A flying club with its own teaching workshop wants a fixed-wing drone that takes off and lands vertically: a quadplane, with four lift rotors for hover and a separate propeller for cruise. Its members learn autopilot set-up and fly small sensors over fields where there is no runway. They carry the aircraft in a family car, fly in dry weather, and leave it standing in summer sun. Crashed parts are replaced in the club's workshop, which has only plain machines and hand tools.

It must take the club's flight controller (38 × 38 × 10 mm, M3 holes on a 30.5 mm square, nine outputs) and run on four-cell lithium packs. One hand action from outside must cut power to every propeller.

The maker is a small model-aircraft and drone firm. It has composite lay-up, turning, milling, foam cutting, woodworking, laser cutting, electronics assembly and printers with 330 × 240 × 300 mm of room, and suppliers for mouldings, castings, extrusions, formed metal and standard parts.

| Need | Target or limit |
|---|---|
| Yearly volume | 5 |
| Span | 2 m nominal, 2.25 m at most over all |
| Longest piece in the car | 1.2 m |
| Flying mass with payload | 3.5 kg at most |
| Payload | 100 g |
| Supply; power in hover | 14.8 V; 550 W |
| Cruise | 15 min at 14 m/s or faster, after 2 min of hover |
| Lift thrust on a used pack (14.0 V) | 1.5 times the weight |
| Heading held in hover | in 4 m/s of side wind |
| Pull-up in flight | 3 g |
| Touchdown | 1 m/s sink |
| Ground | mown grass, 25 mm high |
| Repair | any motor or control servo changed with hand tools, no bond broken |

---

**What hover and cruise ask**

1. **Mass.** Aircraft of this span and kind weigh about 2.5 kg, which is my first figure. The budget by groups is heavier: wing 690 g, booms 330, tail 260, pod 380, drives 495, avionics 135, battery 550 and wire 115, or 2.95 kg. I size for 3.06 kg with payload, a weight of 30 N.

2. **Lift rotors.** Each carries about 7.6 N in hover. A 2216 outrunner with a 10 inch propeller gives 14 N at 14.8 V. It needs about 0.12 N m in hover and is rated at 0.15. It drives directly, on its own two ball bearings.

3. **Wing.** The area is 0.6 × 0.2 + 2 × 0.7 × 0.15 = 0.33 m². With a lift coefficient of 1.2 it stalls near 11 m/s, so I cruise at 16.

4. **Battery.** 5.5 Ah at 14.8 V is 81 Wh. Using 80% and taking off two minutes at 550 W leaves 47 Wh, or 187 W for 15 minutes. At 50% drive efficiency that overcomes 5.9 N of drag at 16 m/s, so a lift-to-drag ratio of 5.2 is enough.

**Five propellers, one wing, one tail**

5. **Two booms and a pusher.** The lift rotors need booms in any case. A nose propeller with a central tail boom would add a third boom and take the place where the battery must balance the tail. A pusher behind the pod leaves the nose free. Booms 570 mm apart leave 143 mm between its 254 mm disc and each boom.

6. **Rotor spacing.** Two disc radii and the 200 mm chord need 454 mm. I use 480, so in plan the discs pass 15 mm ahead of the wing and about 12 mm behind it.

7. **Inverted V-tail.** Two fins and a tailplane would need an elevator and two rudders, with three servos. Two panels at 45 degrees need two servos and brace the booms against each other.

8. **Yaw in hover.** Each rotor leans 8 degrees outward, so its thrust turns the aircraft the same way as its drag. On a used pack one diagonal pair gives 25 N and the other 5.3 N: 19.7 N × (0.24 m × sin 8° + 0.0157 m) = 0.97 N m. Upright rotors would give 0.31. The lean costs 1% of lift.

**A long tail that must weigh little**

9. **Balance.** The tail's 260 g sits 0.70 m behind the balance point. The battery's 550 g, as far forward as the nose allows, is only 0.23 m ahead of it. So the boom shells and tail skins are 0.4 mm thick, and 130 g of brass goes in the nose. Three of its plates come off, each worth 2 mm of balance.

10. **Boom core.** A 16 × 15 mm carbon tube carries the load and the printed shells only fair it. A 1 m/s touchdown, at an estimated 9.3 g, puts about (11.9 N × 600 mm + 9.1 N × 138 mm) / 91.5 mm³ = 92 MPa in it behind the wing, from tail and rear rotor, still to be set against the drilled tube's strength.

11. **Skins.** At five a year I print the airframe in ASA, which stands sun better than PLA, and a spare can be printed singly. A 0.5 mm wing skin weighs about 360 g. A 1 mm skin would add as much again. Segments stand on their end ribs, so skins and webs print as upright walls. The longest are 299 mm with their pegs.

**Coming apart for the car**

12. **Outer panels.** A bent aluminium tube, bonded in each panel, slides 74 mm into the centre spar. At 3 g a panel lifts 28.6 N at 311 mm, or 8.9 N m. In the ground leg that is 8,900 / 54.6 = 163 MPa, against a yield of about 240. A tapered tongue with one M3 screw keeps the panel on.

13. **Tail.** The tail cones slide over the boom cores until they seat on bungs, and one M3 screw clamps each. A 1.5 mm gap ahead of each cone takes up scatter in the shells' lengths.

**Standing on grass**

14. **Legs.** On its round belly the aircraft would roll onto its rotors. Four 5 mm carbon rods stand it with the pusher's open disc 31 mm clear. They are raked between the lift discs, and bend to absorb the landing.

**Control, power and wires**

15. **Surfaces.** A ruddervator at cruise needs about 0.5 × 157 Pa × 0.0194 m² × 0.066 m = 0.10 N m. The thin servo is rated at 0.12 N m and peaks at 0.35, and the linkage multiplies this by about 1.6. The ailerons are smaller and use the same servo.

16. **Current.** Full lift takes 4 × 26 = 104 A. The pusher would raise that to 130, above the 120 A that the XT90 plugs bear for a minute, so the autopilot throttles it in transition. The pack gives 165 A. A red arming plug in the belly cuts all five controllers.

17. **Leads.** The controllers sit in the pod, behind side covers held by magnets. The lift motors' leads run through the centre wing and booms to a plug beside each motor; the pusher's goes straight into the pod. Tail leads end in sockets on the cores, bare when the tail is off. The pitot's hose stays in the nose.

**Making**

- Printed ASA: wing, tail, boom shells, pod, covers.
- Laser-cut 3 mm plywood: frames, deck, tray, wing plate.
- Laser-cut aluminium: motor plates, firewall, horns. Cut from brass: trim weight and plates.
- Milled aluminium: the collars that hold the lift motors' lean.
- Bent: wing joiners, ridge joiner, pushrods.
- Etched and populated: the power board.
- Bought: carbon tubes and rods, motors, propellers, controllers, servos, hinges, battery, avionics, fasteners.

**Assembly**

1. Dowel and bond saddle and collars to each core, lay the leads, thread on formers and shells, and screw the lift motors on.
2. Hang the control surfaces and fit servos and pushrods.
3. Bond each outer panel with its joiner plugged into the centre spar, and bond the tail on its spars.
4. Build deck and tray, and close the pod round them.
5. Bond centre wing and booms on the spars, then the legs.
6. Slide on tail and panels, bolt the pod up with four M4 bolts, and plug in.
7. Fit the battery, balance with the plates, close the hatch, and fit the propellers. The arming plug goes in last, on the field.

For service, a lift motor comes off on its plate with four screws, and leaves the plate with four more and a cable tie. A servo comes out on its two-screw cover, once the wing panel or tail is off and its plug is free. The pusher's lead leaves through a slit in the firewall.

**Targets checked**

| Target | Verdict |
|---|---|
| 5 a year | met: no dedicated moulds |
| Span | met: 2,000 mm, 2,030 over the tips |
| Longest piece | met: 1,045 mm, propellers lying along the booms |
| Mass | to be tested: 3.06 kg estimated |
| Payload 100 g | mass met: strapped on the battery. Taking off the three plates makes up 6 mm of its 7.5 mm shift of balance, and the rest is under 1% of the chord. A sensor that looks down can't see past the battery: it needs a place and a window in the belly, which aren't in the model yet |
| 14.8 V; 550 W | voltage met; power to be tested. The ideal is 237 W, so the drives must reach 43% |
| Cruise | to be tested |
| Lift on a used pack | not shown: rated thrust gives 1.65, but the voltage drop in half a metre of lead per motor has to be taken off |
| Side wind | to be tested: at a drag coefficient of 1 the tail asks 9.8 Pa × 0.108 m² × 0.7 m = 0.74 N m, against 0.97 |
| 3 g | to be tested: joiner met at 163 MPa, printed joints unproven. At 16 m/s the wing stalls at 2.1 g; 3 g needs 19 m/s |
| 1 m/s touchdown | to be tested: legs estimated to bend 10 to 13 mm |
| 25 mm grass | met standing: 31 mm. In a 1 m/s touchdown the legs' bend leaves about 18, a miss: the pusher must be stopped and the legs made about 10 mm longer |
| Sun, dry weather | to be tested, with the heat on pack and glue in the pod; motors and servos are unsealed |
| Flight controller, one-action cut-off | met: 30.5 mm holes, nine outputs for five controllers and four servos, one plug to pull |
| Repair | met for motors and servos: only screws, plugs and ties. Legs, booms and centre wing are bonded, so replacing them after a crash has to be worked out |

I accept these trade-offs, except the last two, which stay open:

- At 5 m/s of side wind the tail could ask more yaw than the rotors have, so the aircraft should land nose to wind.
- A 1.5 m/s landing on feet that stick is the estimated limit of the wing's root.
- The ruddervators cruise about 8 degrees down.
- A wing tip touches before a rotor if the aircraft tips sideways.
- Hatch and covers have no interlock; the club must say whether plugging in last is enough.
- Strength of the printed layers under the whole aircraft's loads is still unproven; leg sockets and wing root must be worked out before release.

design.py (build123d, millimetres) builds the pieces and their assembly, and ends with product, the parts list, where each made piece names the folder of its shop programs. Its other words: bodies: what moves as one, the first standing still; joins: how the copies of a body hold; joints: a tree, each at 0 in the pose drawn; stops: copies that meet at the end of a range; loops: pins that close a linkage; cables: drawn only; order: each copy with the way it comes from, and how far; show: about six seconds of the product at work; yearly: how many are made in a year; spec: the ratings, loads, sizes and flows of such a product; drives: what moves each axis; tools: tool points with their payload; balances: it walks, flies, swims or balances. Part 1 of 4:

FILE: design.py
"""Twin-boom VTOL quadplane of 2 m span: a printed airframe on carbon tubes, four lift rotors, a pusher and an inverted V-tail.

x runs toward the left wing tip, y aft from the wing's leading edge. Heights in the size lists are measured from that edge.
"""

import math
from bisect import bisect
from collections import namedtuple
from functools import cache

from build123d import *


# ---- Fits
PLAY = 0.2  # printed bores and sockets over what is bonded in them
SLIP = 0.1  # metal on and in the carbon tubes, which keep the sizes that they are sold in
BOND = 0.02  # under the wing's fairing
GRIP = 0.03  # plugs over their sockets
BLUNT = 0.2  # off corners that are sharper than a bead
RIB, TAIL_RIB = 0.9, 0.54  # end ribs of the printed segments: five layers and three
PLY = 3
ALU = 2  # motor plates and firewall
M3_CLEAR, M4_CLEAR, M3_INSERT, M4_INSERT = 3.4, 4.5, 4, 5
TAPPING_CLEAR, TAPPING_PILOT = 2.5, 1.8  # for the 2.2 tapping screws

# ---- Aerofoils: upper and lower ordinates at the stations, in per cent of the chord
STATIONS = (0, 1.25, 2.5, 5, 10, 20, 30, 40, 50, 60, 70, 80, 90, 95, 100)
MH114 = ((0, 1.6, 2.3, 3.4, 5.0, 7.0, 8.0, 8.2, 7.6, 6.6, 5.2, 3.6, 1.8, 0.9, 0),
         (0, -1.7, -2.3, -3.2, -4.2, -4.9, -4.8, -4.2, -3.4, -2.5, -1.6, -0.9, -0.4, -0.2, 0))  # underside
E193 = ((0, 1.7, 2.5, 3.7, 5.4, 7.2, 7.9, 7.7, 6.8, 5.5, 4.1, 2.7, 1.3, 0.65, 0),
        (0, -1.0, -1.4, -1.8, -2.1, -2.1, -1.8, -1.4, -1.0, -0.7, -0.4, -0.2, -0.1, -0.05, 0))
NACA_HALF = (0, 1.89, 2.61, 3.55, 4.68, 5.73, 6.0, 5.77, 5.25, 4.5, 3.59, 2.53, 1.34, 0.69, 0)
NACA0012 = (NACA_HALF, tuple(-h for h in NACA_HALF))
TRAILING_EDGE = 0.8  # blunt
UPPER, LOWER = 0, 1

# ---- Booms
BOOM_X, BOOM_Z = 285, -15  # the axis
BOOM, BOOM_R, BOOM_WALL = 30, 5, 0.4  # square, with round corners
BOOM_FRONT, BOOM_REAR = -174, 692
SADDLE_FRONT, SADDLE_REAR, BOOM_SPLIT = -1, 200, 446  # seams that suit the printer's room
BOOM_SEAMS = (BOOM_FRONT, SADDLE_FRONT, SADDLE_REAR, BOOM_SPLIT, BOOM_REAR)
SADDLE_WALL, SPAR_BOSS = 0.9, 4.5
CAP_LENGTH, CAP_WALL = 76, 0.8
CONE_LENGTH, CONE_END, CONE_END_R = 214, 20, 3  # its top stays level with the boom's
FORMER_LENGTH, FORMER_RIM, FORMER_LEAD, FORMER_NOSE, FORMER_STOP = 14, 0.5, 0.4, 1.5, 0.75  # astride each seam
CONE_FROM = BOOM_REAR + FORMER_LENGTH / 2
CORE_D, CORE_BORE, CORE_FROM, CORE_TO = 16, 15, BOOM_FRONT - FORMER_LENGTH / 2, 774  # carbon tube, on past the tail's spar
PIN_D, SADDLE_PIN_Y, SADDLE_PIN, COLLAR_PIN = 2, 103, 10, 6  # dowels in one row of holes clock saddle and collars on the core
TAIL_SOCKET_Y, TAIL_SOCKET_WALL, TAIL_PLUG_Y = 748, 0.8, 715  # the tail slides off the cores
BUNG_W, BUNG_LENGTH, BUNG_RIM, BUNG_NOSE, BUNG_INSERT_Z = 8, 12, 0.5, 1, -7.1  # in each core's end: the tail's stop and its screw's thread
TAIL_SCREW_Y, TAIL_SCREW_Z, TAIL_SCREW_HOLE = CORE_TO - BUNG_LENGTH / 2, -11.2, 3.6
TAIL_GAP = 1.5  # between rear shell and tail cone, takes up the scatter of the shells' lengths

# ---- Legs: four springy carbon rods round the balance point, between the lift rotors' discs. The pusher's disc clears the ground by 30
LEG_YS, LEG_X, LEG_RAKE, LEG_SPLAY = (42, 164), 11.2, 25, 10  # where each passes the core, and its lean lengthwise and outward
LEG_D, LEG_LENGTH, LEG_TOP = 5, 225, 11  # the last along the leg, from the core
LEG_BLOCK, LEG_BLOCK_X, LEG_LUG, LEG_LUG_W, LEG_LUG_TOP = 18, 4, 7, 8, -2
FOOT_D, FOOT_SLEEVE = 9, 10
FOOT_DROP = (LEG_LENGTH - LEG_TOP) * math.cos(math.radians(LEG_RAKE)) * math.cos(math.radians(LEG_SPLAY)) - LEG_X * math.sin(math.radians(LEG_SPLAY))
WING_Z = FOOT_D / 2 + FOOT_DROP - BOOM_Z  # the leading edge over the floor

# ---- Wing and tail. A panel tapers straight along its own x from one rib to the other.
Rib = namedtuple("Rib", "y z chord incidence section")
# spar: (y, z) at root and tip; flap: its segment along the span; swing: degrees down and up; hinge_line: per cent of the chord; hinges: along it;
# horn: behind it; arm: how far the servo's arm leans aft when the surface is faired, so that it swings as far each way
Panel = namedtuple("Panel", "span root tip skin rib spar spar_d flap swing flap_skin hinge_line hinges horn arm", defaults=[None] * 7)
HALF_SPAN, TIP_CAP, TIP_POLE = 1000, 15, 48  # the cap is a dome, highest at that per cent of the chord
CENTRE_SPAN = BOOM_X + BOOM // 2
ROOT_RIB = Rib(0, 0, 200, 5, MH114)
TIP_RIB = Rib(0, 36, 100, 0, E193)
SPAR_AT = (60, 1)  # 30% of the chord
WING_SKIN, AILERON_SKIN, TAIL_SKIN = 0.5, 0.8, 0.4
CENTRE = Panel(CENTRE_SPAN, ROOT_RIB, ROOT_RIB, WING_SKIN, RIB, (SPAR_AT, SPAR_AT), 12)
WING = Panel(HALF_SPAN - CENTRE_SPAN, ROOT_RIB, TIP_RIB, WING_SKIN, RIB, (SPAR_AT, (30, 39)), 8,
             (290, 585), (20, 20), AILERON_SKIN, 75, (36, 116, 196, 276), 13, 0)  # segments
TAIL_SLOPE = 45
TAIL_SWING, TAIL_TRIM = 25, 8  # the broad ruddervators cruise so far down
TAIL_SPAR_AT = (760, -2.4)
TAIL = Panel(BOOM_X / math.cos(math.radians(TAIL_SLOPE)), Rib(690, -3.5, 200, -1, NACA0012), Rib(733, -3.1, 178, -1, NACA0012),
             TAIL_SKIN, TAIL_RIB, (TAIL_SPAR_AT, TAIL_SPAR_AT), 5, (55, 350), (TAIL_TRIM + TAIL_SWING, TAIL_SWING), TAIL_SKIN, 65, (36, 150, 264), 18, 6)  # segments
NOSE_WEB, LEAD_WAY, MID_WEB, REAR_WEB = 13, 43, 55, 75  # per cent of the chord
LEAD_HOLE = 9  # passes a servo plug
PEG_D, PEG_LENGTH = 3, 4  # clocks each segment on the next
TIP_PEGS = (20, 45)  # per cent of the chord
TIP_SLOT = 4  # the cap's rear socket is a slot, which takes up the scatter of the pegs' pitch
REAR_SPAR_AT, REAR_SPAR_D, REAR_SPAR_SEAT = (145, -9.5), 4, 4
JOINER_D, JOINER_WALL, JOINER_LEG, JOINER_R, JOINER_SHOULDER = 10, 1, 75, 100, 0.5
JOINER_PIN_AT, JOINER_PIN, JOINER_PIN_BOSS = 68, 12, 4.4  # a dowel clocks the joiner's bend in its panel
CENTRE_SPAR_LENGTH = 2 * (CENTRE_SPAN - 1)
OUTER_SPAR_FROM, OUTER_SPAR_LENGTH = 6, 640
RIDGE_D, RIDGE_LEG, RIDGE_R = 3.8, 45, 8
TAIL_SPAR_BORE, TAIL_SPAR_FROM, TAIL_SPAR_LENGTH = 4, 9, 380
TONGUE_Y, TONGUE_Z, TONGUE_BASE, TONGUE_LENGTH, TONGUE_T = 31, -1, 34, 14, 6  # keeps an outer panel on
TONGUE_SCREW_X, TONGUE_SEAT = 9.5, 3
BOLT_X, BOLT_YS, PAD_Z, PAD_W, PAD_H, PAD_RAMP = 14, (25, 112), -23, 11, 13, 10  # the wing's bolts
BEAM_T, BEAM_YS, GUSSET_T, GUSSET_REACH = 2.16, (14, 150), 2.4, 50  # the root rib is a beam that carries the pod's pads to both spars
DOUBLER_T, DOUBLER_REACH, LEAD_PORT, LEAD_PORT_AT = 1, 60, 20, (15, 86)  # on the lower skin from pad to pad, with the leads' way through it

# ---- Ailerons and ruddervators: hinge lines, servos and linkage
HINGE_DEPTH, HINGE_GAP, END_GAP, HINGE_WEB = 1.4, 0.8, 1.2, 0.6
FLAP_SOLID = 90  # per cent of the chord: an aileron is solid behind it
LEAF_WIDTH, LEAF_LENGTH, LEAF_T, KNUCKLE_D, HINGE_PIN = 11, 12, 0.8, 2, 0.8
LINK_X = 18  # the plane of servo arm and horn
HORN_T, HORN_TAB, HORN_ROOT, HORN_EYE, HORN_R = 1, 10, 3, (-11, -7), 2.6
ROD_D, ROD_LENGTH, ROD_CRANK, ROD_TAIL, ROD_R, ROD_HOLE = 1.5, 34, 9, 6.5, 3.5, 1.6  # the Z-bends are gentle enough to pass the close holes of arm and horn
SERVO_FROM, SERVO_TO, SERVO_FRONT, SERVO_BACK, SERVO_T = 3.5, 21.5, -18, 5.5, 8  # the case, from the arm and the output's axis
SERVO_Z, SERVO_LUG_T, SERVO_LUG_YS, SERVO_ARM, SERVO_LEAD_Y = 6, 1.2, (-20.5, 8), 14, -14
ARM_T, ARM_HOLE, ARM_SLOT = 1.5, 1.65, (-15, 14)
SPLINE_D, SPLINE_TEETH = 3.9, 20  # the small servo spline
SERVO_MID = (SERVO_FROM + SERVO_TO) / 2
COVER_T, COVER_FROM, COVER_TO, COVER_GABLE, COVER_FRONT, COVER_BACK, RAIL = 1, 1.6, 23.5, 18, -29.5, 17, 6
COVER_SCREW_YS = (COVER_FRONT + RAIL / 2, COVER_BACK - RAIL / 2)

# ---- Motors: 2216 outrunners, M3 on a 16 x 19 cross. They hang under the booms and behind the pod
LIFT_YS = (-142, 338)  # astride the balance point
LIFT_CANT = 8  # each rotor's thrust leans outward, and so yaws the aircraft the same way as its drag does
MOTOR_D, MOTOR_H, MOTOR_BASE_D, MOTOR_BASE_T = 27.9, 31, 25.6, 5.5
OUTLET_W, OUTLET_T, OUTLET_Z, OUTLET_REACH = 6.5, 3, 3.2, 16.5  # the base's sleeve takes the three wires out past the bell
STATOR_D, STATOR_STACK, MOTOR_SHAFT, MOTOR_STUD, MOTOR_SEAT, MOTOR_RELIEF = 22, 16, 6, 16, 12, 8
MOTOR_HOLES = ((8, 0), (-8, 0), (0, 9.5), (0, -9.5))
PROP_D, LIFT_PITCH, CRUISE_PITCH, PROP_HUB_D, PROP_HUB_T = 254, 114, 127, 14, 7
BLADE = ((5, 9), (20, 16), (36, 22), (52, 25), (68, 24), (84, 21), (100, 17), (116, 12), (PROP_D / 2, 6))  # radius, chord
YOKE_W, YOKE_END, YOKE_FLOOR, FOLD_AT, FOLD_PIN, BLADE_ROOT_W, BLADE_ROOT_T = 14, 24, 1.5, 19, 3, 8, 5.5  # the pusher's blades fold back
COLLAR_T, COLLAR_W, COLLAR_R, COLLAR_FOOT, COLLAR_SHOULDER, COLLAR_CORNER = 6, 26, 9.3, 10, -4, 2
COLLAR_SCREW_X, COLLAR_Y, COLLAR_THREAD, M3_DRILL = 10, 20, 7, 2.5
LEAD_TAB, LEAD_TIE_Y, PHASE_WIRE = 7, 26.5, 1.7  # a tab of the motor plate, to which the motor's 18 AWG wires are tied
PLATE_LENGTH, PLATE_R, WINDOW_Z, WINDOW_GABLE, PHASE_MOUTH = 48, 3, -9, 30, 48  # the last: from a lift motor to its socket

# ---- Pod. Rows: y, half width, height over the side line, depth under it
POD_ROWS = ((-248, 2, 2, 2), (-240, 11, 7, 12), (-225, 23, 15, 22), (-200, 38, 24, 30), (-165, 51, 35, 36), (-105, 59, 49, 42),
            (-25, 60, 59, 48), (35, 60, 61, 49), (85, 59, 61, 48), (130, 57, 59, 44), (180, 49, 52, 34), (210, 40, 44, 27), (235, 29, 32, 22))  # its tail
POD_NOSE, POD_TAIL = POD_ROWS[0][0], POD_ROWS[-1][0]
POD_Z, POD_WALL = -60, 0.8  # the side line, where the shells part
POD_SPLIT = -6  # between nose and rear tub, and between hatch and side covers
# From here on heights are measured from the side line
FLANGE_W, FLANGE_T, LIP_IN, LIP_H, END_RING = 5, 1.2, 1.3, 2.5, 6
MAGNET_D, MAGNET_T, MAGNET_YS, MAGNET_IN = 6, 3, (-140, -24), 7  # the front pair is over 80 from the compass, and has opposite poles up
LIP_YS = ((-204, -158), (-124, -36))
FRAME_YS, FRAME_TOPS, FRAME_RING = (15, 125), (49, 43), 8
SPIGOT, SPIGOT_TOP = 12, -11  # the rear tub laps into the nose
LONGERON_D, LONGERON_X, LONGERON_Z, LONGERON_YS = 3, 54.5, -6, (-96, 84)  # carbon rods under the rim carry the nose across the seam
CATCH_YS, CATCH_Z, CATCH_IN, CATCH_D, CATCH_T = (28, 100), 6, 5.4, 9, 4.2  # the side covers' magnets
NAIL_NOTCH, NAIL_NOTCH_Z = 10, 24
FLOOR_Z, KEEL_X = -18, 28  # top of deck and battery tray; the keels under the tray
DECK_HALF = 42
TRAY_FROM, TRAY_TO, TRAY_HALF = -221, -8, 44
WING_PLATE_HALF, WING_WINDOW = 32, (50, 34, 103)  # the window's width, front and rear
KEY_HOLE, BOLT_FLANGE = 10.5, 9.4  # passes a wing bolt and the key
TAIL_RING, TAIL_VENT, PUSHER_Z = 2, 28, 10
FIREWALL_SCREWS = [(x, z) for x in (20, -20) for z in (8, -8)]
GROMMET_Z, GROMMET_HOLE, GROMMET_BORE, GROMMET_D, GROMMET_LIP, GROMMET_SLIT = PUSHER_Z - 21.5, 10, 7, 13.5, 1.5, 4
INLET_Y, OUTLET_Y = -150, 180
PITOT_D, PITOT_LENGTH, PITOT_BARB, PITOT_Z = 3, 10, 4, -4

# ---- What the pod carries
BATTERY, BATTERY_FROM = (50, 140, 35), -200  # as large and as far forward as the nose allows, to balance the long tail
STRAP_W, STRAP_T, STRAP_YS = 16, 1, (-160, -90)
BOARD, BOARD_Y, BOARD_T, BOARD_R, BOARD_HOLE, BOARD_LIFT = (84, 48), -33, 1.6, 3, 3.2, 5
BOARD_HOLES = [(x, y) for x in (38, -38) for y in (20, -20)]
XT90, XT30, MR30 = (21, 10.5, 21), (10.2, 5.2, 11), (11.5, 5.2, 11)  # width, thickness, height of the AMASS plugs
XT90_PITCH, XT90_HOLE, XT30_PITCH, XT30_HOLE, MR30_PITCH = 11, 6, 5, 1.8, 3.5
BATTERY_SOCKET_AT, ARMING_AT = (11, -17), (-23, -17)  # on the board, and under it
ESC_SOCKETS_AT = ((14, 18), (27, 18), (-14, 18), (-27, 18), (0, 18))
PILOT_SOCKET_AT, RAIL_SOCKET_AT, RAIL_PITCH = (37, -4), (-37.5, 6), 2.5
ARMING_GAP, ARMING_GABLE, KEEL_NOTCH, ARMING_LOOP = 1, 12, 12.5, 14  # the arming plug goes in through the belly
ESC, ESC_AT = (16, 36, 7), ((30, 39), (30, 78), (-30, 39), (-30, 78), (0, 98))
TIE_W, TIE_T, TIE_SLOT = 2.5, 1, (4, 2.4)
PILOT, PILOT_Y, PILOT_PITCH, DAMPER_D, DAMPER_H = (38, 38, 10), 55, 30.5, 6, 7  # the standard 30.5 square of flight controllers
PLUG, PLUG_KEY, PLUG_PITCH, PLUG_Y, PLUG_WELL = (2.4, 7.6, 14), 0.7, 2.54, 6, 5  # JR servo plugs on the autopilot's header
SOCKET, SOCKET_WELL = (4, 10, 14), 8  # where a servo's own plug meets its extension lead
TRIM_LENGTH, TRIM_WS, TRIM_R, TRIM_H = 20, (28, 54), 2, 10  # a block in the nose that carries the trim plates on two studs
TRIM_PLATE_T, TRIM_PLATES, TRIM_STUD, TRIM_STUDS = 3, 3, 35, ((15, 4.5), (-15, 4.5))  # a plate moves the balance point by 2; the studs take five
BUFFER = (40, 2, TRIM_H)
TRIM_Y, TRIM_TOP = BATTERY_FROM - BUFFER[1] - TRIM_LENGTH / 2, TRIM_H + TRIM_PLATES * TRIM_PLATE_T
GPS = (18, 18, 8)
AIRSPEED, AIRSPEED_AT = (12, 22, 8), (34, -125)
RECEIVER, RECEIVER_AT = (12, 20, 4), (35, -76)
RADIO, RADIO_AT = (15, 42, 9), (-35, -125)

UP, DOWN, FORE, AFT, LEFT, RIGHT = (0, 0, 1), (0, 0, -1), (0, -1, 0), (0, 1, 0), (1, 0, 0), (-1, 0, 0)
BASE = (Align.CENTER, Align.CENTER, Align.MIN)
TOP = (Align.CENTER, Align.CENTER, Align.MAX)
FAR = 2000  # for cuts through everything


# ======== Shared geometry

def mirrored(part):
    with BuildPart() as twin:
        mirror(part, about=Plane.YZ)
    return twin.part


def block(xs, ys, zs, mode=Mode.ADD, on=Plane.XY):
    """A box between limits, measured on a plane."""
    with BuildPart() as box:
        with Locations(on.location * Pos(*(sum(limits) / 2 for limits in (xs, ys, zs)))):
            Box(*(abs(b - a) for a, b in (xs, ys, zs)))
    add(box.part, mode=mode)


def peg(at, way, d, length, mode=Mode.ADD, to=None):
    """A cylinder from a point along a direction, or a cone that ends at the diameter `to`."""
    with BuildPart() as round_piece:
        with Locations(Plane(at, z_dir=way).location):
            Cylinder(d / 2, length, align=BASE) if to is None else Cone(d / 2, to / 2, length, align=BASE)
    add(round_piece.part, mode=mode)


def blunt(part, way):
    """Takes the point off the sharp corner that stands out farthest along an axis."""
    corner = part.bounding_box().max if sum(way) > 0 else part.bounding_box().min
    block((-FAR, FAR), (-FAR, FAR), (-BLUNT, 1), Mode.SUBTRACT, Plane(corner, z_dir=way))


def outline(plane, *points):
    with BuildSketch(plane) as sketch:
        with BuildLine():
            Polyline(*points, close=True)
        make_face()
    return sketch.sketch


def across(y):
    """The plane across the aircraft at y: its x is the aircraft's, its y is up and its normal points forward."""
    return Plane.XZ.offset(-y)


def rib_point(rib, percent, side):
    k = min(bisect(STATIONS, percent), len(STATIONS) - 1)
    low, high = rib.section[side][k - 1:k + 1]
    ordinate = low + (high - low) * (percent - STATIONS[k - 1]) / (STATIONS[k] - STATIONS[k - 1])
    height = (ordinate * rib.chord + (0.5 - side) * TRAILING_EDGE * percent) / 100
    return Vector(0, rib.y, rib.z) + Vector(0, percent * rib.chord / 100, height).rotate(Axis.X, -rib.incidence)


def surface(panel, x, percent, side):
    root, tip = rib_point(panel.root, percent, side), rib_point(panel.tip, percent, side)
    return root + (tip - root) * (x / panel.span) + Vector(x, 0, 0)


def camber(panel, x, percent):
    return (surface(panel, x, percent, UPPER) + surface(panel, x, percent, LOWER)) / 2


def aerofoil(panel, x, wall=0, thick=1, long=1):
    """The section at x, or its inside behind a wall. A tip's sections are thinner and shorter."""
    ring = [(p, UPPER) for p in STATIONS[::-1]] + [(p, LOWER) for p in STATIONS[1:]]
    points, pole = [], camber(panel, x, TIP_POLE)
    for percent, side in ring:
        middle = camber(panel, x, percent)
        point = pole + (middle - pole) * long + (surface(panel, x, percent, side) - middle) * thick
        points.append(Vector(point.Y, point.Z))
    points[0].X = points[-1].X  # the trailing edge is upright
    knots = [math.sqrt(percent) * (side - 0.5) for percent, side in ring]
    if wall:
        points = [b + (c - a).normalized().rotate(Axis.Z, 90) * wall for a, b, c in zip(points, points[1:], points[2:])]
        knots = knots[1:-1]
    with BuildSketch(Plane.YZ.offset(x)) as section:
        with BuildLine():
            add(Edge.make_spline(points, parameters=knots))
            Line(points[-1], points[0])
        make_face()
    return section.sketch


@cache
def skin(panel, x0, x1, wall=0):
    with BuildPart() as body:
        loft([aerofoil(panel, x0, wall), aerofoil(panel, x1, wall)], ruled=True)
    return body.part


def spar_point(panel, x):
    root, tip = Vector(0, *panel.spar[0]), Vector(panel.span, *panel.spar[1])
    return root + (tip - root) * (x / panel.span)


def spar_way(panel):
    return (spar_point(panel, 1) - spar_point(panel, 0)).normalized()


@cache
def web(panel, percent=None, start=None):
    """An upright wall along the span, on the spar or at a share of the chord. It may start at x with a pointed arch."""
    a, b = (spar_point(panel, x) if percent is None else camber(panel, x, percent) for x in (-20, panel.span + 20))
    t = panel.skin / 2
    with BuildPart() as wall:
        extrude(outline(Plane.XY, (a.X, a.Y - t), (b.X, b.Y - t), (b.X, b.Y + t), (a.X, a.Y + t)), 60, both=True)
        if start:
            z = camber(panel, start, percent).Z
            arch = outline(Plane.XZ, (-30, z - 70), (start - 70, z - 70), (start, z), (start - 70, z + 70), (-30, z + 70))
            extrude(arch, FAR, both=True, mode=Mode.SUBTRACT)
    return wall.part


def cells(panel, x0, x1, webs, sleeve_to=FAR):
    """The room in a segment, parted by its webs and by the sleeve round the spar."""
    with BuildPart() as room:
        add(skin(panel, x0, x1, panel.skin))
        add([web(panel), *webs], mode=Mode.SUBTRACT)
        peg(spar_point(panel, -20), spar_way(panel), panel.spar_d + PLAY + 2 * panel.skin, sleeve_to + 20, Mode.SUBTRACT)
    return room.part


def peg_boss(panel, x, inward, percent=MID_WEB):
    """Leaves a boss in the room at a segment's end, for a peg or its socket. It runs out in a cone, which prints unsupported."""
    way = spar_way(panel) * inward
    start = camber(panel, x, percent) - way * 2
    peg(start, way, PEG_D + 2.2, PEG_LENGTH + 3, Mode.SUBTRACT)
    peg(start + way * (PEG_LENGTH + 3), way, PEG_D + 2.2, 3, Mode.SUBTRACT, to=0.2)


def stand_peg(panel, x, percent=MID_WEB):
    way = spar_way(panel)
    peg(camber(panel, x, percent) - way, way, PEG_D, PEG_LENGTH + 0.5)
    peg(camber(panel, x, percent) + way * (PEG_LENGTH - 0.5), way, PEG_D, 0.5, to=PEG_D - 1)


def drill_rib(panel, x, socket=True):
    """Bores a segment's root rib for the leads and the neighbour's peg."""
    way = spar_way(panel)
    peg(camber(panel, x, LEAD_WAY) - way, way, min(LEAD_HOLE, thickness(panel, x, LEAD_WAY) - 3), RIB + 2, Mode.SUBTRACT)
    if socket:
        peg(camber(panel, x, MID_WEB) - way, way, PEG_D + PLAY, PEG_LENGTH + 1.4, Mode.SUBTRACT)


def bore_spar(panel, to=FAR):
    peg(spar_point(panel, -20), spar_way(panel), panel.spar_d + PLAY, to + 20, Mode.SUBTRACT)


def thickness(panel, x, percent):
    return (surface(panel, x, percent, UPPER) - surface(panel, x, percent, LOWER)).length


# ======== Control surfaces: one layout for ailerons and ruddervators

@cache
def hinge_plane(panel):
    """x is the hinge line, from the segment's root; y runs aft along the upper skin."""
    root, tip = (surface(panel, x, panel.hinge_line, UPPER) - Vector(0, 0, HINGE_DEPTH) for x in panel.flap)
    middle = sum(panel.flap) / 2
    aft = surface(panel, middle, panel.hinge_line + 5, UPPER) - surface(panel, middle, panel.hinge_line - 5, UPPER)
    return Plane(root, x_dir=tip - root, z_dir=(tip - root).cross(aft))


def underside(panel, y, front, back):
    """A plane on the lower skin at y behind the hinge, in line with the linkage, that spans from front to back."""
    hinge = hinge_plane(panel)
    rays = [Axis(hinge.from_local_coords((LINK_X, y + step, -50)), hinge.z_dir) for step in (front, back)]
    a, b = (skin(panel, *panel.flap).find_intersection_points(ray)[0][0] for ray in rays)
    return Plane(a + (b - a) * (front / (front - back)), x_dir=hinge.x_dir, z_dir=hinge.x_dir.cross(b - a))


@cache
def horn_plane(panel):
    return underside(panel, panel.horn, -HORN_TAB / 2, HORN_TAB / 2)


def horn_eye(panel):
    return horn_plane(panel).from_local_coords((0, *HORN_EYE))


def arm_eye(panel):
    """Measured on the servo's cover."""
    lean = math.radians(panel.arm)
    return 0, SERVO_ARM * math.sin(lean), SERVO_Z - SERVO_ARM * math.cos(lean)


@cache
def bay_plane(panel):
    """The servo cover's outer face, under the output's axis: the arm's eye is one pushrod's length ahead of the horn's."""
    y = -ROD_LENGTH
    for _ in range(5):
        bay = underside(panel, y, COVER_FRONT, COVER_BACK)
        y += (horn_eye(panel) - bay.from_local_coords(arm_eye(panel))).length - ROD_LENGTH
    return bay


def arm_plane(panel):
    return Plane(bay_plane(panel).location * Pos(0, 0, SERVO_Z) * Rot(panel.arm, 0, 0))


def rod_plane(panel):
    tip = bay_plane(panel).from_local_coords(arm_eye(panel))
    way = hinge_plane(panel).x_dir
    return Plane(tip, x_dir=way, z_dir=way.cross(horn_eye(panel) - tip))


def cover_outline(plane, gap=0):
    """Its gable lets the opening print without a long bridge."""
    front, back, eaves = COVER_FRONT - gap, COVER_BACK + gap, COVER_TO + gap / 2
    ridge = COVER_TO + COVER_GABLE + gap
    return outline(plane, (COVER_FROM - gap, front), (eaves, front), (ridge, front + ridge - eaves), (ridge, back - ridge + eaves),
                   (eaves, back), (COVER_FROM - gap, back))


def hinge_pads(panel, way):
    """Leaves pads for the hinges' leaves under the upper skin, ahead of the hinge line (-1) or behind it (1)."""
    hinge, half = hinge_plane(panel), LEAF_WIDTH / 2 + 0.8
    face = Plane(hinge.origin, x_dir=hinge.x_dir, z_dir=-hinge.y_dir)
    for x in panel.hinges:
        pad = outline(face, (x - half, -1.1), (x + half, -1.1), (x + half + 4, 2.9), (x - half - 4, 2.9))
        extrude(pad, LEAF_LENGTH + 1, dir=hinge.y_dir * way, mode=Mode.SUBTRACT)


def hinge_slots(panel):
    hinge, half, reach = hinge_plane(panel), (LEAF_WIDTH + PLAY) / 2, LEAF_LENGTH + PLAY
    for x in panel.hinges:
        block((x - half, x + half), (-reach, reach), (-(LEAF_T + PLAY) / 2, (LEAF_T + PLAY) / 2), Mode.SUBTRACT, hinge)
        block((x - half, x + half), (-KNUCKLE_D / 2 - PLAY, KNUCKLE_D / 2 + PLAY), (-KNUCKLE_D / 2 - PLAY, 4), Mode.SUBTRACT, hinge)


def ahead_of_flap(panel, webs):
    """The fixed segment that carries a control surface and its servo."""
    (root, tip), hinge, bay = panel.flap, hinge_plane(panel), bay_plane(panel)
    with BuildPart() as room:
        add(cells(panel, root + panel.rib, tip + 1, [*webs, web(panel, MID_WEB, root + LINK_X + COVER_TO + COVER_GABLE + 16)]))
        block((-50, FAR), (-HINGE_GAP / 2 - HINGE_WEB, 100), (-50, 50), Mode.SUBTRACT, hinge)
        hinge_pads(panel, -1)
        for edges in ((COVER_FRONT - 1, COVER_FRONT + RAIL), (COVER_BACK - RAIL, COVER_BACK + 1)):  # rails for the cover's screws
            block((-40, COVER_TO - 4), edges, (-3, RAIL), Mode.SUBTRACT, bay)
        stay = camber(panel, root, MID_WEB).Y
        block((root, root + PEG_LENGTH + 5), (stay - panel.skin, stay + panel.skin), (-99, 99), Mode.SUBTRACT)  # ties the boss to both skins
        peg_boss(panel, root, 1)
        peg_boss(panel, tip, -1)
    with BuildPart() as segment:
        add(skin(panel, root, tip))
        block((-50, FAR), (-HINGE_GAP / 2, 100), (-50, 50), Mode.SUBTRACT, hinge)
        blunt(segment.part, AFT)
        add(room.part, mode=Mode.SUBTRACT)
        stand_peg(panel, tip)
        bore_spar(panel)
        drill_rib(panel, root)
        hinge_slots(panel)
        extrude(cover_outline(bay.offset(COVER_T), PLAY), 4, dir=-bay.z_dir, mode=Mode.SUBTRACT)
        block((-3, COVER_FROM), ARM_SLOT, (-3, COVER_T), Mode.SUBTRACT, bay)  # the servo's arm swings here
        for y in COVER_SCREW_YS:
            peg(bay.from_local_coords((SERVO_MID, y, 0)), bay.z_dir, TAPPING_PILOT, RAIL + 1, Mode.SUBTRACT)
    return segment.part


def flap(panel, *corners):
    """A hollow control surface, hinged at its upper skin. Its nose is bevelled 3 degrees past the full swing."""
    (root, tip), hinge, horn = panel.flap, hinge_plane(panel), horn_plane(panel)
    end = Plane(hinge.origin, x_dir=hinge.y_dir, z_dir=hinge.x_dir)
    lean = 30 * math.tan(math.radians(panel.swing[0] + 3))

    def nose(y):
        return outline(end, (y, 20), (y, 0), (y + lean, -30), (-200, -60), (-200, 20))

    with BuildPart() as room:
        add(skin(panel, root + END_GAP + RIB, tip - END_GAP - RIB, panel.flap_skin))
        extrude(nose(HINGE_GAP / 2 + max(HINGE_WEB, panel.flap_skin)), FAR, both=True, mode=Mode.SUBTRACT)
        if panel is WING:
            a, b = (camber(panel, x, FLAP_SOLID) for x in panel.flap)
            extrude(outline(Plane.XY, (a.X, a.Y), (b.X, b.Y), (b.X, FAR), (a.X, FAR)), 99, both=True, mode=Mode.SUBTRACT)
        hinge_pads(panel, 1)
        behind = Plane(horn.from_local_coords((0, HORN_TAB / 2 + 2, HORN_ROOT + 1)), x_dir=horn.x_dir, z_dir=-horn.y_dir)
        extrude(outline(behind, (2.2, -9), (2.2, 9), (-11.2, 9), (-2.2, 0), (-11.2, -9)), 30, dir=-horn.y_dir, mode=Mode.SUBTRACT)  # the horn's rib, on a gable
    with BuildPart() as piece:
        add(skin(panel, root + END_GAP, tip - END_GAP))
        extrude(nose(HINGE_GAP / 2), FAR, both=True, mode=Mode.SUBTRACT)
        for way in corners:
            blunt(piece.part, way)
        add(room.part, mode=Mode.SUBTRACT)
        hinge_slots(panel)
        half_t, half_tab = (HORN_T + PLAY) / 2, (HORN_TAB + PLAY) / 2
        block((-half_t, half_t), (-half_tab, half_tab), (-2, HORN_ROOT), Mode.SUBTRACT, horn)
        peg(camber(panel, root, panel.hinge_line + 7), (1, 0, 0), 2, END_GAP + RIB + 1, Mode.SUBTRACT)  # vent
    return piece.part


@cache
def make_servo_cover_a():
    """Carries the servo on two posts. It fits the left wing and the right tail panel."""
    with BuildPart() as cover:
        extrude(cover_outline(Plane.XY), COVER_T, dir=(0, 0, 1))
        for y in SERVO_LUG_YS:
            peg((SERVO_MID, y, 0), (0, 0, 1), 4.6, SERVO_Z - SERVO_LUG_T / 2)
            peg((SERVO_MID, y, 0), (0, 0, 1), TAPPING_PILOT, SERVO_Z, Mode.SUBTRACT)
        for x in (SERVO_FROM + 2, SERVO_TO - 2):  # the case lies on two ribs
            block((x - 0.6, x + 0.6), (SERVO_FRONT + 1, SERVO_BACK - 1), (0, SERVO_Z - SERVO_T / 2))
        for y in COVER_SCREW_YS:
            peg((SERVO_MID, y, 0), (0, 0, 1), TAPPING_CLEAR, COVER_T, Mode.SUBTRACT)
    return cover.part


def make_servo_cover_b():
    return mirrored(make_servo_cover_a())


def horn_outline():
    with BuildSketch() as sketch:
        with BuildLine():
            half, (y, z) = HORN_TAB / 2, HORN_EYE
            Polyline((y, z + HORN_R), (-half - 1, -0.5), (-half, -0.5), (-half, HORN_ROOT), (half, HORN_ROOT), (half, -2), (y, z - HORN_R))
            ThreePointArc((y, z - HORN_R), (y - HORN_R, z), (y, z + HORN_R))
        make_face()
        with Locations(HORN_EYE):
            Circle(ROD_HOLE / 2, mode=Mode.SUBTRACT)
    return sketch.sketch


def make_horn():
    with BuildPart() as horn:
        extrude(horn_outline(), HORN_T, dir=(0, 0, 1))
    return horn.part


def bent(d, radius, *corners, bore=0):
    """Rod or tube along straight runs that are joined by bends."""
    with BuildPart() as piece:
        with BuildLine() as path:
            FilletPolyline(*corners, radius=radius)
        with BuildSketch(Plane(corners[0], z_dir=Vector(corners[1]) - Vector(corners[0]))):
            Circle(d / 2)
            if bore:
                Circle(bore / 2, mode=Mode.SUBTRACT)
        sweep(path=path.wire())
    return piece.part


def make_pushrod():
    """A Z-bend at each end keeps it in arm and horn."""
    x = ROD_CRANK / 2
    return bent(ROD_D, ROD_R, (x, -ROD_TAIL, 0), (x, 0, 0), (-x, 0, 0), (-x, ROD_LENGTH, 0), (x, ROD_LENGTH, 0), (x, ROD_LENGTH + ROD_TAIL, 0))


# ======== Wing

def lead_port():
    """Round, with a blunt gable that prints unsupported."""
    r = LEAD_PORT / 2
    with BuildSketch(Plane.XY.offset(PAD_Z)) as port:
        with Locations(LEAD_PORT_AT):
            Circle(r)
            with Locations((r / 2, 0)):
                Circle(0.65 * r)
        make_hull()
    return port.sketch


@cache
def make_centre_wing_left():
    """From the centre seam to the boom. The pod's bolts go into two pads, which hang on a thick root rib and on gussets up to the upper skin."""
    end, rear, reach = BOOM_X - BOOM / 2, Vector(-1, *REAR_SPAR_AT), BOLT_X + PAD_W / 2
    with BuildPart() as doubler:
        block((0, DOUBLER_REACH), (BEAM_YS[0], camber(CENTRE, 0, MID_WEB).Y), (PAD_Z, 0))
        with Locations((0, 0, DOUBLER_T)):
            add(skin(CENTRE, -1, end, WING_SKIN), mode=Mode.SUBTRACT)
    with BuildPart() as room:
        add(cells(CENTRE, RIB, end + 1, [web(CENTRE, NOSE_WEB), web(CENTRE, MID_WEB)]))
        block((-1, FAR), (rear.Y - WING_SKIN / 2, rear.Y + WING_SKIN / 2), (-50, 50), Mode.SUBTRACT)
        peg(rear, (1, 0, 0), REAR_SPAR_D + PLAY + 2 * WING_SKIN, FAR, Mode.SUBTRACT)
        block((0, BEAM_T), BEAM_YS, (-50, 50), Mode.SUBTRACT)
        add(doubler.part, mode=Mode.SUBTRACT)
        for percent in (NOSE_WEB, MID_WEB):  # over each pad the web is a gusset, which thins out along the span
            y, t = camber(CENTRE, 0, percent).Y, GUSSET_T / 2
            extrude(outline(Plane.XY, (0, y - t), (reach, y - t), (GUSSET_REACH, y), (reach, y + t), (0, y + t)), 50, both=True, mode=Mode.SUBTRACT)
    with BuildPart() as wing:
        add(skin(CENTRE, 0, end))
        add(room.part, mode=Mode.SUBTRACT)
        for y in BOLT_YS:
            pad = outline(across(y), (0, PAD_Z), (reach, PAD_Z), (reach + PAD_RAMP, PAD_Z + PAD_H), (0, PAD_Z + PAD_H))
            extrude(pad, PAD_W / 2, both=True)
            peg((BOLT_X, y, PAD_Z), (0, 0, 1), M4_INSERT, 8, Mode.SUBTRACT)
        extrude(lead_port(), -PAD_Z - CENTRE.spar_d / 2, dir=UP, mode=Mode.SUBTRACT)
        bore_spar(CENTRE)
        peg(rear, (1, 0, 0), REAR_SPAR_D + PLAY, FAR, Mode.SUBTRACT)
    return wing.part


def tongue(x, gap=0, mode=Mode.ADD):
    """Its flanks slope at 45 degrees: they centre the panel, and print unsupported."""
    half, length = TONGUE_BASE / 2 + 1.4 * gap, TONGUE_LENGTH + gap
    plan = outline(Plane.XY.offset(TONGUE_Z), (x - 0.5, TONGUE_Y - half - 0.5), (x + length, TONGUE_Y - half + length),
                   (x + length, TONGUE_Y + half - length), (x - 0.5, TONGUE_Y + half + 0.5))
    extrude(plan, TONGUE_T / 2 + gap, both=True, mode=mode)


def joiner_pin_plane():
    """Where the joiner's dowel meets the outer spar's axis: x runs along the spar, z to the outside of the joiner's bend."""
    way = spar_way(WING)
    return Plane(spar_point(WING, 0) + way * JOINER_PIN_AT, x_dir=way, z_dir=way.cross(way.cross(Vector(RIGHT))))


@cache
def make_inner_wing_left():
    end, way, pin = WING.flap[0], spar_way(WING), joiner_pin_plane()
    screw = Vector(TONGUE_SCREW_X, TONGUE_Y, TONGUE_Z - TONGUE_T / 2 - TONGUE_SEAT)
    with BuildPart() as room:
        add(cells(WING, RIB, end + 1, [web(WING, NOSE_WEB), web(WING, MID_WEB), web(WING, WING.hinge_line - 1)]))
        peg(spar_point(WING, -2), way, JOINER_D + PLAY + 2 * RIB, JOINER_LEG + 4, Mode.SUBTRACT)
        half, arch = JOINER_PIN_BOSS / 2, JOINER_PIN - 1
        guide = outline(Plane(pin.origin, x_dir=way, z_dir=-pin.y_dir), (half, 0), (half, 2 * arch), (-half - arch, 2 * arch), (-half, arch), (-half - arch, 0))
        extrude(guide, half, both=True, mode=Mode.SUBTRACT)  # leads the dowel from the lower skin to the joiner, on a pointed arch
        tongue(0, PLAY + RIB, Mode.SUBTRACT)
        block((0, screw.X + 4.2), (screw.Y - 4.2, screw.Y + 4.2), (-30, TONGUE_Z), Mode.SUBTRACT)
        block((end - RIB, FAR), (camber(WING, end, WING.hinge_line - 1).Y, FAR), (-50, 50), Mode.SUBTRACT)  # closed beside the aileron
        peg_boss(WING, end, -1)
    with BuildPart() as wing:
        add(skin(WING, 0, end))
        add(room.part, mode=Mode.SUBTRACT)
        stand_peg(WING, end)
        bore_spar(WING)
        peg(spar_point(WING, -2), way, JOINER_D + PLAY, JOINER_LEG + 2.2, Mode.SUBTRACT)
        peg(pin.origin, pin.z_dir, PIN_D + SLIP, 2 * JOINER_PIN, Mode.SUBTRACT)
        drill_rib(WING, 0, socket=False)
        for percent, d in ((64, 10), (80, 5)):  # lightening
            peg(camber(WING, -1, percent), (1, 0, 0), d, RIB + 1.5, Mode.SUBTRACT)
        tongue(0, PLAY, Mode.SUBTRACT)
        peg(screw, (0, 0, 1), M3_CLEAR, TONGUE_SEAT + 1, Mode.SUBTRACT)
        peg(screw, (0, 0, -1), 6.4, 20, Mode.SUBTRACT)
    return wing.part


@cache
def make_mid_wing_left():
    return ahead_of_flap(WING, [web(WING, NOSE_WEB)])


@cache
def make_outer_wing_left():
    root, spar_end = WING.flap[1], OUTER_SPAR_FROM + OUTER_SPAR_LENGTH
    with BuildPart() as room:
        add(cells(WING, root + RIB, WING.span - 2 * RIB, [web(WING, MID_WEB)], spar_end + 2))
        along = Plane(spar_point(WING, 0), x_dir=spar_way(WING), z_dir=spar_way(WING).cross(Vector(0, 1, 0)))
        block((0, spar_end + 2), (-3.5, 3.5), (-20, 20), Mode.SUBTRACT, along)  # the spar nearly fills the section here
        peg_boss(WING, root, 1)
    with BuildPart() as wing:
        add(skin(WING, root, WING.span))
        add(room.part, mode=Mode.SUBTRACT)
        for percent in TIP_PEGS:
            stand_peg(WING, WING.span, percent)
        bore_spar(WING, spar_end + 0.5)
        drill_rib(WING, root)
        for percent in (15, 68):  # vents
            peg(camber(WING, root - 1, percent), (1, 0, 0), 3, RIB + 1.5, Mode.SUBTRACT)
    return wing.part


@cache
def make_tip_cap_left():
    way = spar_way(WING)
    front, rear = (camber(WING, WING.span, percent) - way for percent in TIP_PEGS)
    with BuildPart() as cap:
        dome = ((0, 1, 1), (0.25, 0.98, 0.99), (0.5, 0.89, 0.94), (0.7, 0.75, 0.84), (0.85, 0.57, 0.68), (0.95, 0.37, 0.48), (1, 0.2, 0.28))  # length, thickness, chord
        loft([aerofoil(WING, WING.span + share * TIP_CAP, 0, thick, long) for share, thick, long in dome])
        peg(front, way, PEG_D + PLAY, PEG_LENGTH + 1.4, Mode.SUBTRACT)
        with BuildSketch(Plane(rear, x_dir=(rear - front).cross(way), z_dir=way)):
            SlotOverall(TIP_SLOT, PEG_D + PLAY, rotation=90)
        extrude(amount=PEG_LENGTH + 1.4, mode=Mode.SUBTRACT)
    return cap.part


@cache
def make_aileron_left():
    return flap(WING, FORE, UP, DOWN)


def joiner_angle():
    return spar_way(WING).get_angle(Vector(1, 0, 0))


def joiner_seat():
    """The mouth of the joiner's outer leg, the way into it, and the depth to which it is reamed."""
    way = Vector(1, 0, 0).rotate(Axis.Z, joiner_angle())
    return way * JOINER_LEG, -way, JOINER_LEG - OUTER_SPAR_FROM + 1


def joiner_pin_hole():
    """Where the dowel's hole meets the outer leg's axis, and its way out: in the bend's plane, so that one joiner suits both sides."""
    way = -joiner_seat()[1]
    return way * JOINER_PIN_AT, way.rotate(Axis.Z, -90)


def make_wing_joiner():
    """Bent to the outer panel's dihedral and sweep. One leg is ground to slide into the centre spar, the other reamed for the outer spar and its glue."""
    mouth, way, depth = joiner_seat()
    with BuildPart() as joiner:
        add(bent(JOINER_D, JOINER_R, (-JOINER_LEG, 0, 0), (0, 0, 0), mouth, bore=JOINER_D - 2 * JOINER_WALL))
        with BuildSketch(Plane.YZ.offset(-JOINER_SHOULDER)):
            Circle(JOINER_D)
            Circle((JOINER_D - SLIP) / 2, mode=Mode.SUBTRACT)
        extrude(amount=-JOINER_LEG, mode=Mode.SUBTRACT)
        peg(mouth - way, way, WING.spar_d + SLIP, depth + 1, Mode.SUBTRACT)
        peg(*joiner_pin_hole(), PIN_D + SLIP / 2, JOINER_D, Mode.SUBTRACT)
    return joiner.part


# ======== Booms, each piece about the boom's axis

def boom_section(y, wall=0, size=BOOM, radius=BOOM_R, z=0):
    with BuildSketch(across(y)) as section:
        with Locations((0, z)):
            RectangleRounded(size - 2 * wall, size - 2 * wall, max(radius - wall, 0.1))
    return section.sketch


def boom_length(front, rear, wall=0, mode=Mode.ADD):
    extrude(boom_section(rear, wall), rear - front, dir=(0, -1, 0), mode=mode)


def former_seat(y, way, wall):
    """Takes half a former at a piece's end, and runs out into its thicker wall."""
    loft([boom_section(y + way * depth, t) for depth, t in ((0, BOOM_WALL), (FORMER_LENGTH / 2, BOOM_WALL), (FORMER_LENGTH / 2 + 2, wall + 0.3))],
         ruled=True, mode=Mode.SUBTRACT)


def former_stops(y, way):
    """A bead in each corner stops a former half-way into a piece's end."""
    crest = FORMER_LENGTH / 2 + PLAY / 2 + FORMER_STOP - (FORMER_LEAD + PLAY / 2)
    steps = [(y + way * (crest + k * (FORMER_STOP + 0.2)), BOOM_WALL + FORMER_STOP - abs(k) * (FORMER_STOP + 0.2)) for k in (-1, 0, 1)]
    flat = BOOM / 2 - BOOM_R - 1
    with BuildPart() as beads:
        boom_length(*sorted((steps[0][0], steps[2][0])), BOOM_WALL - 0.3)
        loft([boom_section(*step) for step in steps], ruled=True, mode=Mode.SUBTRACT)
        block((-flat, flat), (-FAR, FAR), (-BOOM, BOOM), Mode.SUBTRACT)
        block((-BOOM, BOOM), (-FAR, FAR), (-flat, flat), Mode.SUBTRACT)
    add(beads.part)


def socket_plane(panel):
    """The mouth of an aileron servo's socket, in the saddle's wall; z points toward the servo."""
    return Plane(camber(panel, 0, LEAD_WAY), x_dir=UP, z_dir=LEFT)


def leg_plane(k):
    """Where the left front (0) or rear leg (1) passes the core: z runs up the leg, x outward."""
    return Plane(Pos(0, LEG_YS[k]) * Rot(0, -LEG_SPLAY, 0) * Pos(LEG_X, 0) * Rot((2 * k - 1) * LEG_RAKE, 0, 0))


def leg_block(k):
    """Leaves a block for a leg between the core and the saddle's outer wall. Its rear face is a ramp."""
    leg, half = leg_plane(k), LEG_BLOCK / 2
    plan = outline(Plane.XY.offset(leg.origin.Z), (LEG_BLOCK_X, LEG_YS[k] - half), (BOOM, LEG_YS[k] - half),
                   (BOOM, LEG_YS[k] + half + BOOM - LEG_BLOCK_X), (LEG_BLOCK_X, LEG_YS[k] + half))
    extrude(plan, 2 * BOOM, dir=(0, leg.z_dir.Y, leg.z_dir.Z), both=True, mode=Mode.SUBTRACT)


def leg_socket(k):
    """The leg is bonded in over the socket's whole depth. A lug under the wing backs the mouth."""
    leg, face, flank = leg_plane(k), LEG_LUG_W / 2, 12
    with BuildPart() as lug:
        extrude(outline(leg, (LEG_LUG, -face), (LEG_LUG, face), (LEG_LUG - flank, face + flank), (LEG_LUG - flank, -face - flank)), 2 * BOOM, both=True)
        block((BOOM / 2 - BOOM_R, BOOM), (-FAR, FAR), (-BOOM / 2, LEG_LUG_TOP), Mode.INTERSECT)
        add(boom_room(), mode=Mode.SUBTRACT)
    add(lug.part)
    peg(leg.from_local_coords((0, 0, LEG_TOP)), -leg.z_dir, LEG_D + PLAY, 2 * BOOM, Mode.SUBTRACT)


def boom_room():
    with BuildPart() as room:
        boom_length(SADDLE_FRONT, SADDLE_REAR, SADDLE_WALL / 2)
    return room.part

@cache
def make_saddle_left():
    """Where boom and wing cross: the spar passes over the core, the legs beside it, and the leads turn from the wing into the boom."""
    half, lift = BOOM / 2, Vector(0, 0, -BOOM_Z)
    spar, rear = Vector(0, *SPAR_AT) + lift, Vector(-half, *REAR_SPAR_AT) + lift
    with BuildPart() as room:
        with Locations(lift):
            add(skin(CENTRE, SADDLE_WALL - half, half - SADDLE_WALL, SADDLE_WALL))
        extrude(outline(Plane.YZ, (-9, -2), (31, 38), (-9, 38)), BOOM, both=True, mode=Mode.SUBTRACT)  # the wing's nose is solid, over a ramp
        boom_length(SADDLE_FRONT, SADDLE_REAR, SADDLE_WALL)
        for way in (1, -1):
            peg(spar - Vector(way * half, 0, 0), (way, 0, 0), CENTRE.spar_d + 12, SPAR_BOSS, Mode.SUBTRACT, to=CENTRE.spar_d + 3)
        peg(rear, (1, 0, 0), REAR_SPAR_D + 11, REAR_SPAR_SEAT, Mode.SUBTRACT, to=REAR_SPAR_D + 3)
        for k in (0, 1):
            leg_block(k)
        y, top = SADDLE_PIN_Y, 1.5 - CORE_D / 2
        extrude(outline(Plane.YZ, (y - 4, -half), (y - 4, top), (y + 4, top), (y + 4 + half + top, -half)), PIN_D + 1, both=True, mode=Mode.SUBTRACT)  # the dowel's post
    with BuildPart() as saddle:
        boom_length(SADDLE_FRONT, SADDLE_REAR)
        with Locations(lift):
            add(skin(CENTRE, -half, half))
        add(room.part, mode=Mode.SUBTRACT)
        for y, way in ((SADDLE_FRONT, 1), (SADDLE_REAR, -1)):
            former_seat(y, way, SADDLE_WALL)
            former_stops(y, way)
        with BuildPart(mode=Mode.PRIVATE) as lug:
            tongue(half)
            peg((half + TONGUE_SCREW_X, TONGUE_Y, TONGUE_Z - TONGUE_T), (0, 0, 1), M3_INSERT, 2 * TONGUE_T, Mode.SUBTRACT)
        with Locations(lift):
            add(lug.part)
        peg(spar - Vector(BOOM, 0, 0), (1, 0, 0), CENTRE.spar_d + PLAY, 2 * BOOM, Mode.SUBTRACT)
        r = CENTRE.spar_d / 2 + PLAY  # in the leg's block the bore has a gable, which prints unsupported
        block((0, r), (0, r), (0, half - SPAR_BOSS), Mode.SUBTRACT, Plane(spar, x_dir=(0, -1, 1), z_dir=LEFT))
        peg(rear, (1, 0, 0), REAR_SPAR_D + PLAY, REAR_SPAR_SEAT + 1, Mode.SUBTRACT)
        with BuildSketch(Plane.YZ.offset(-half)):  # the leads' way in, with a gable that prints unsupported
            with Locations((87.5, 10)):
                SlotOverall(25, 16)
            with Locations((74, 10)):
                Circle(1.5)
            make_hull()
        extrude(amount=2, mode=Mode.SUBTRACT)
        block(*[(-(size + PLAY) / 2, (size + PLAY) / 2) for size in SOCKET[:2]], (-2, 1), Mode.SUBTRACT, Plane(Pos(half, 0, -BOOM_Z) * socket_plane(WING).location))
        for k in (0, 1):
            leg_socket(k)
        peg((0, SADDLE_FRONT, 0), AFT, CORE_D + PLAY, SADDLE_REAR - SADDLE_FRONT, Mode.SUBTRACT)
        peg((0, SADDLE_PIN_Y, 0), DOWN, PIN_D + SLIP, BOOM, Mode.SUBTRACT)
    return saddle.part


def boom_shell(front, rear, motor=None, lead=0):
    """A length of the boom's skin. The motor's window clears a plate that leans either way, and has a gable on the side where its lead comes out."""
    with BuildPart() as shell:
        boom_length(front, rear)
        boom_length(front, rear, BOOM_WALL, Mode.SUBTRACT)
        former_stops(front, 1)
        former_stops(rear, -1)
        if motor:
            x, y = BOOM / 2, lead * (PLATE_LENGTH / 2 + PLAY)
            point = motor + y + lead * WINDOW_GABLE
            window = outline(Plane.YZ, (motor - y, WINDOW_Z), (motor + y, WINDOW_Z), (motor + y + lead * BOOM, WINDOW_Z - BOOM), (motor - y, WINDOW_Z - BOOM))
            extrude(window, BOOM, both=True, mode=Mode.SUBTRACT)
            extrude(outline(Plane.XY.offset(-COLLAR_FOOT), (x, motor + y), (3, point), (-3, point), (-x, motor + y)), BOOM, dir=DOWN, mode=Mode.SUBTRACT)
    return shell.part


def make_front_shell():
    return boom_shell(BOOM_FRONT, SADDLE_FRONT, LIFT_YS[0], 1)


def make_mid_shell():
    return boom_shell(SADDLE_REAR, BOOM_SPLIT, LIFT_YS[1], -1)


def make_rear_shell():
    return boom_shell(BOOM_SPLIT, BOOM_REAR)


def make_boom_former():
    """Centres two shells on the core and joins them; its rim tapers at both ends to enter them. The leads pass between its spokes."""
    wall, hub, half = BOOM_WALL + PLAY / 2, (CORE_D + PLAY) / 2, FORMER_LENGTH / 2

    def rim(inset):
        steps = ((-half, FORMER_LEAD), (FORMER_NOSE - half, 0), (half - FORMER_NOSE, 0), (half, FORMER_LEAD))
        return [boom_section(y, wall + lead + inset) for y, lead in steps]

    with BuildPart() as room:
        loft(rim(FORMER_RIM), ruled=True)
        with BuildSketch(across(0)):
            Circle(hub + FORMER_RIM)
            for turn in (0, 90):
                Rectangle(BOOM, 0.8, rotation=turn)
            Circle(hub, mode=Mode.SUBTRACT)
        extrude(amount=FORMER_LENGTH, both=True, mode=Mode.SUBTRACT)
    with BuildPart() as former:
        loft(rim(0), ruled=True)
        add(room.part, mode=Mode.SUBTRACT)
    return former.part


def make_nose_cap():
    def bullet(wall):
        """The boom's section, shrinking to a blunt point."""
        shares = [math.sin(math.radians(5 * k)) for k in range(17)]
        scales = [(1 - share ** 2.6) ** 0.62 for share in shares]
        return [boom_section(-(CAP_LENGTH - 2.5 * wall) * share, 0, (BOOM - 2 * wall) * k, (BOOM_R - wall) * k) for share, k in zip(shares, scales)]

    with BuildPart() as cap:
        loft(bullet(0))
        loft(bullet(CAP_WALL), mode=Mode.SUBTRACT)
        former_seat(0, -1, CAP_WALL)
        former_stops(0, -1)
    return cap.part


def cone_section(y, wall=0):
    """The cone tapers from the end of its former."""
    share = max(y - CONE_FROM, 0) / (BOOM_REAR + CONE_LENGTH - CONE_FROM)
    size = BOOM + (CONE_END - BOOM) * share
    return boom_section(y, wall, size, BOOM_R + (CONE_END / 2 - 0.5 - BOOM_R) * share, (BOOM - size) / 2)


def tail_slope():
    """The right tail panel's plane, about its boom's axis."""
    return Plane.XY.rotated((0, -TAIL_SLOPE, 0))


def make_core_bung():
    """Bonded in a core's end, which is its origin. The tail cone stops on its bevelled nose, and is screwed to its insert."""
    rim = CORE_D - PLAY
    with BuildPart() as bung:
        peg((0, 0, 0), FORE, CORE_BORE - PLAY, BUNG_LENGTH)
        chamfer(bung.edges().sort_by(Axis.Y)[0], 0.5)
        peg((0, 0, 0), AFT, rim, BUNG_RIM)
        peg((0, BUNG_RIM, 0), AFT, rim, BUNG_NOSE, to=rim - 2 * BUNG_NOSE)
        block((-BUNG_W / 2, BUNG_W / 2), (-FAR, FAR), (-CORE_D, CORE_D), Mode.INTERSECT)
        peg((0, TAIL_SCREW_Y - CORE_TO, 0), DOWN, M3_INSERT, CORE_D, Mode.SUBTRACT)
    return bung.part


def core_socket(seat, ring):
    """Leaves a sleeve for the core in the right tail cone, on three ribs and behind a funnel that leads the core in. It ends in a ring for the bung's seat."""
    hub, funnel, rib = CORE_D + PLAY + 2 * TAIL_SOCKET_WALL, 14, (-BOOM_WALL / 2, BOOM_WALL / 2)
    front, y, half = TAIL_SOCKET_Y - funnel, TAIL_SCREW_Y, BUNG_W / 2
    with BuildPart() as socket:
        peg((0, front, 0), AFT, hub + 2 * funnel, funnel, to=hub)
        peg((0, TAIL_SOCKET_Y, 0), AFT, hub, seat + ring - TAIL_SOCKET_Y)
        block((-BOOM / 2, BOOM / 2), (front, seat), rib)
        block(rib, (front, seat), (-BOOM / 2, 0))
        boss = outline(Plane.YZ, (y - half - CORE_D / 2, -CORE_D), (y - half + 1, 1 - CORE_D / 2), (y + half, 1 - CORE_D / 2), (y + half, -CORE_D))
        extrude(boss, half, both=True)  # the screw clamps it to the core
        peg((0, front - 2 * BOOM_WALL, 0), AFT, hub + 2 * funnel, funnel + 5, Mode.SUBTRACT, to=hub - 10)
        corner = Plane((0, front - 2, 0), x_dir=(-1, 0, 1), z_dir=AFT)
        way = outline(corner, (BOOM, -LEAD_HOLE / 2), (12.5, -LEAD_HOLE / 2), (9, -1), (9, 1), (12.5, LEAD_HOLE / 2), (BOOM, LEAD_HOLE / 2))
        extrude(way, funnel + 4, dir=AFT, mode=Mode.SUBTRACT)  # passes the servo's plug
    add(socket.part, mode=Mode.SUBTRACT)


@cache
def make_tail_cone_right():
    """It slides over the core and the last former until it seats on the bung; a screw through its belly then clamps it to the core."""
    start, end, slope = BOOM_REAR + TAIL_GAP, BOOM_REAR + CONE_LENGTH, tail_slope()
    bore, seat, ring = CORE_D + PLAY, CORE_TO + BUNG_RIM - PLAY, 2
    spar, way = slope.from_local_coords(spar_point(TAIL, 0)), slope.x_dir
    screw = (0, TAIL_SCREW_Y, TAIL_SCREW_Z)
    with BuildPart() as room:
        tip = boom_section(end - 1.5, 0, 6, 2.8, (BOOM - CONE_END) / 2)
        loft([*(cone_section(y, BOOM_WALL) for y in (start, CONE_FROM, end - 10)), tip], ruled=True)
        core_socket(seat, ring + 0.5)
        peg(spar + way * 18, -way, 31, 12, Mode.SUBTRACT, to=7)  # a boss on the sleeve takes the tail's spar
    with BuildPart() as cone:
        loft([cone_section(y) for y in (start, CONE_FROM, end)], ruled=True)
        fillet(cone.faces().sort_by(Axis.Y)[-1].edges(), CONE_END_R)
        add(room.part, mode=Mode.SUBTRACT)
        peg((0, start, 0), AFT, bore, seat - start, Mode.SUBTRACT)
        peg((0, seat, 0), AFT, bore, ring, Mode.SUBTRACT, to=bore - 2 * ring)
        peg((0, seat, 0), AFT, bore - 2 * ring, 2 * ring, Mode.SUBTRACT)
        peg(spar + way * TAIL_SPAR_FROM, way, TAIL.spar_d + PLAY, BOOM, Mode.SUBTRACT)
        peg(slope.from_local_coords(camber(TAIL, CORE_D / 2 + 2, LEAD_WAY + 3)), way, LEAD_HOLE, BOOM, Mode.SUBTRACT)
        peg(screw, UP, TAIL_SCREW_HOLE, CORE_D / 2, Mode.SUBTRACT)
        peg(screw, DOWN, 6.2, 2, Mode.SUBTRACT)
    return cone.part


def collar_outline():
    with BuildSketch() as sketch:
        with Locations((0, (COLLAR_SHOULDER - COLLAR_FOOT) / 2)):
            Rectangle(COLLAR_W, COLLAR_FOOT + COLLAR_SHOULDER)
        with Locations((0, 0)):
            Circle(COLLAR_R)
        fillet([v for v in sketch.vertices() if abs(v.Y - COLLAR_SHOULDER) < 0.01 and abs(v.X) < COLLAR_R], COLLAR_CORNER)
    return sketch.sketch


def collar_pin_way():
    """The dowel stands plumb, and the collar's foot leans by the rotor's cant."""
    return Vector(FORE).rotate(Axis.Z, LIFT_CANT)


def make_collar():
    """Dowelled and bonded to the core, so that it keeps its cant when the motor plate comes off. It lies flat, z along the core; the right boom's are turned over."""
    with BuildPart() as collar:
        extrude(collar_outline(), COLLAR_T, dir=(0, 0, 1))
        peg((0, 0, 0), (0, 0, 1), CORE_D + SLIP, COLLAR_T, Mode.SUBTRACT)
        peg((0, 0, COLLAR_T / 2), collar_pin_way(), PIN_D + SLIP / 2, COLLAR_FOOT + 1, Mode.SUBTRACT)
        for x in (COLLAR_SCREW_X, -COLLAR_SCREW_X):
            peg((x, -COLLAR_FOOT, COLLAR_T / 2), (0, 1, 0), 3, COLLAR_THREAD, Mode.SUBTRACT)  # M3
            peg((x, -COLLAR_FOOT, COLLAR_T / 2), (0, 1, 0), M3_DRILL, COLLAR_THREAD + 1, Mode.SUBTRACT)
    return collar.part


def collar_ys():
    return [y + way * COLLAR_Y for y in LIFT_YS for way in (-1, 1)]


def motor_holes():
    with BuildSketch() as holes:
        Circle(MOTOR_RELIEF / 2)
        with Locations(*MOTOR_HOLES):
            Circle(M3_CLEAR / 2)
    return holes.sketch
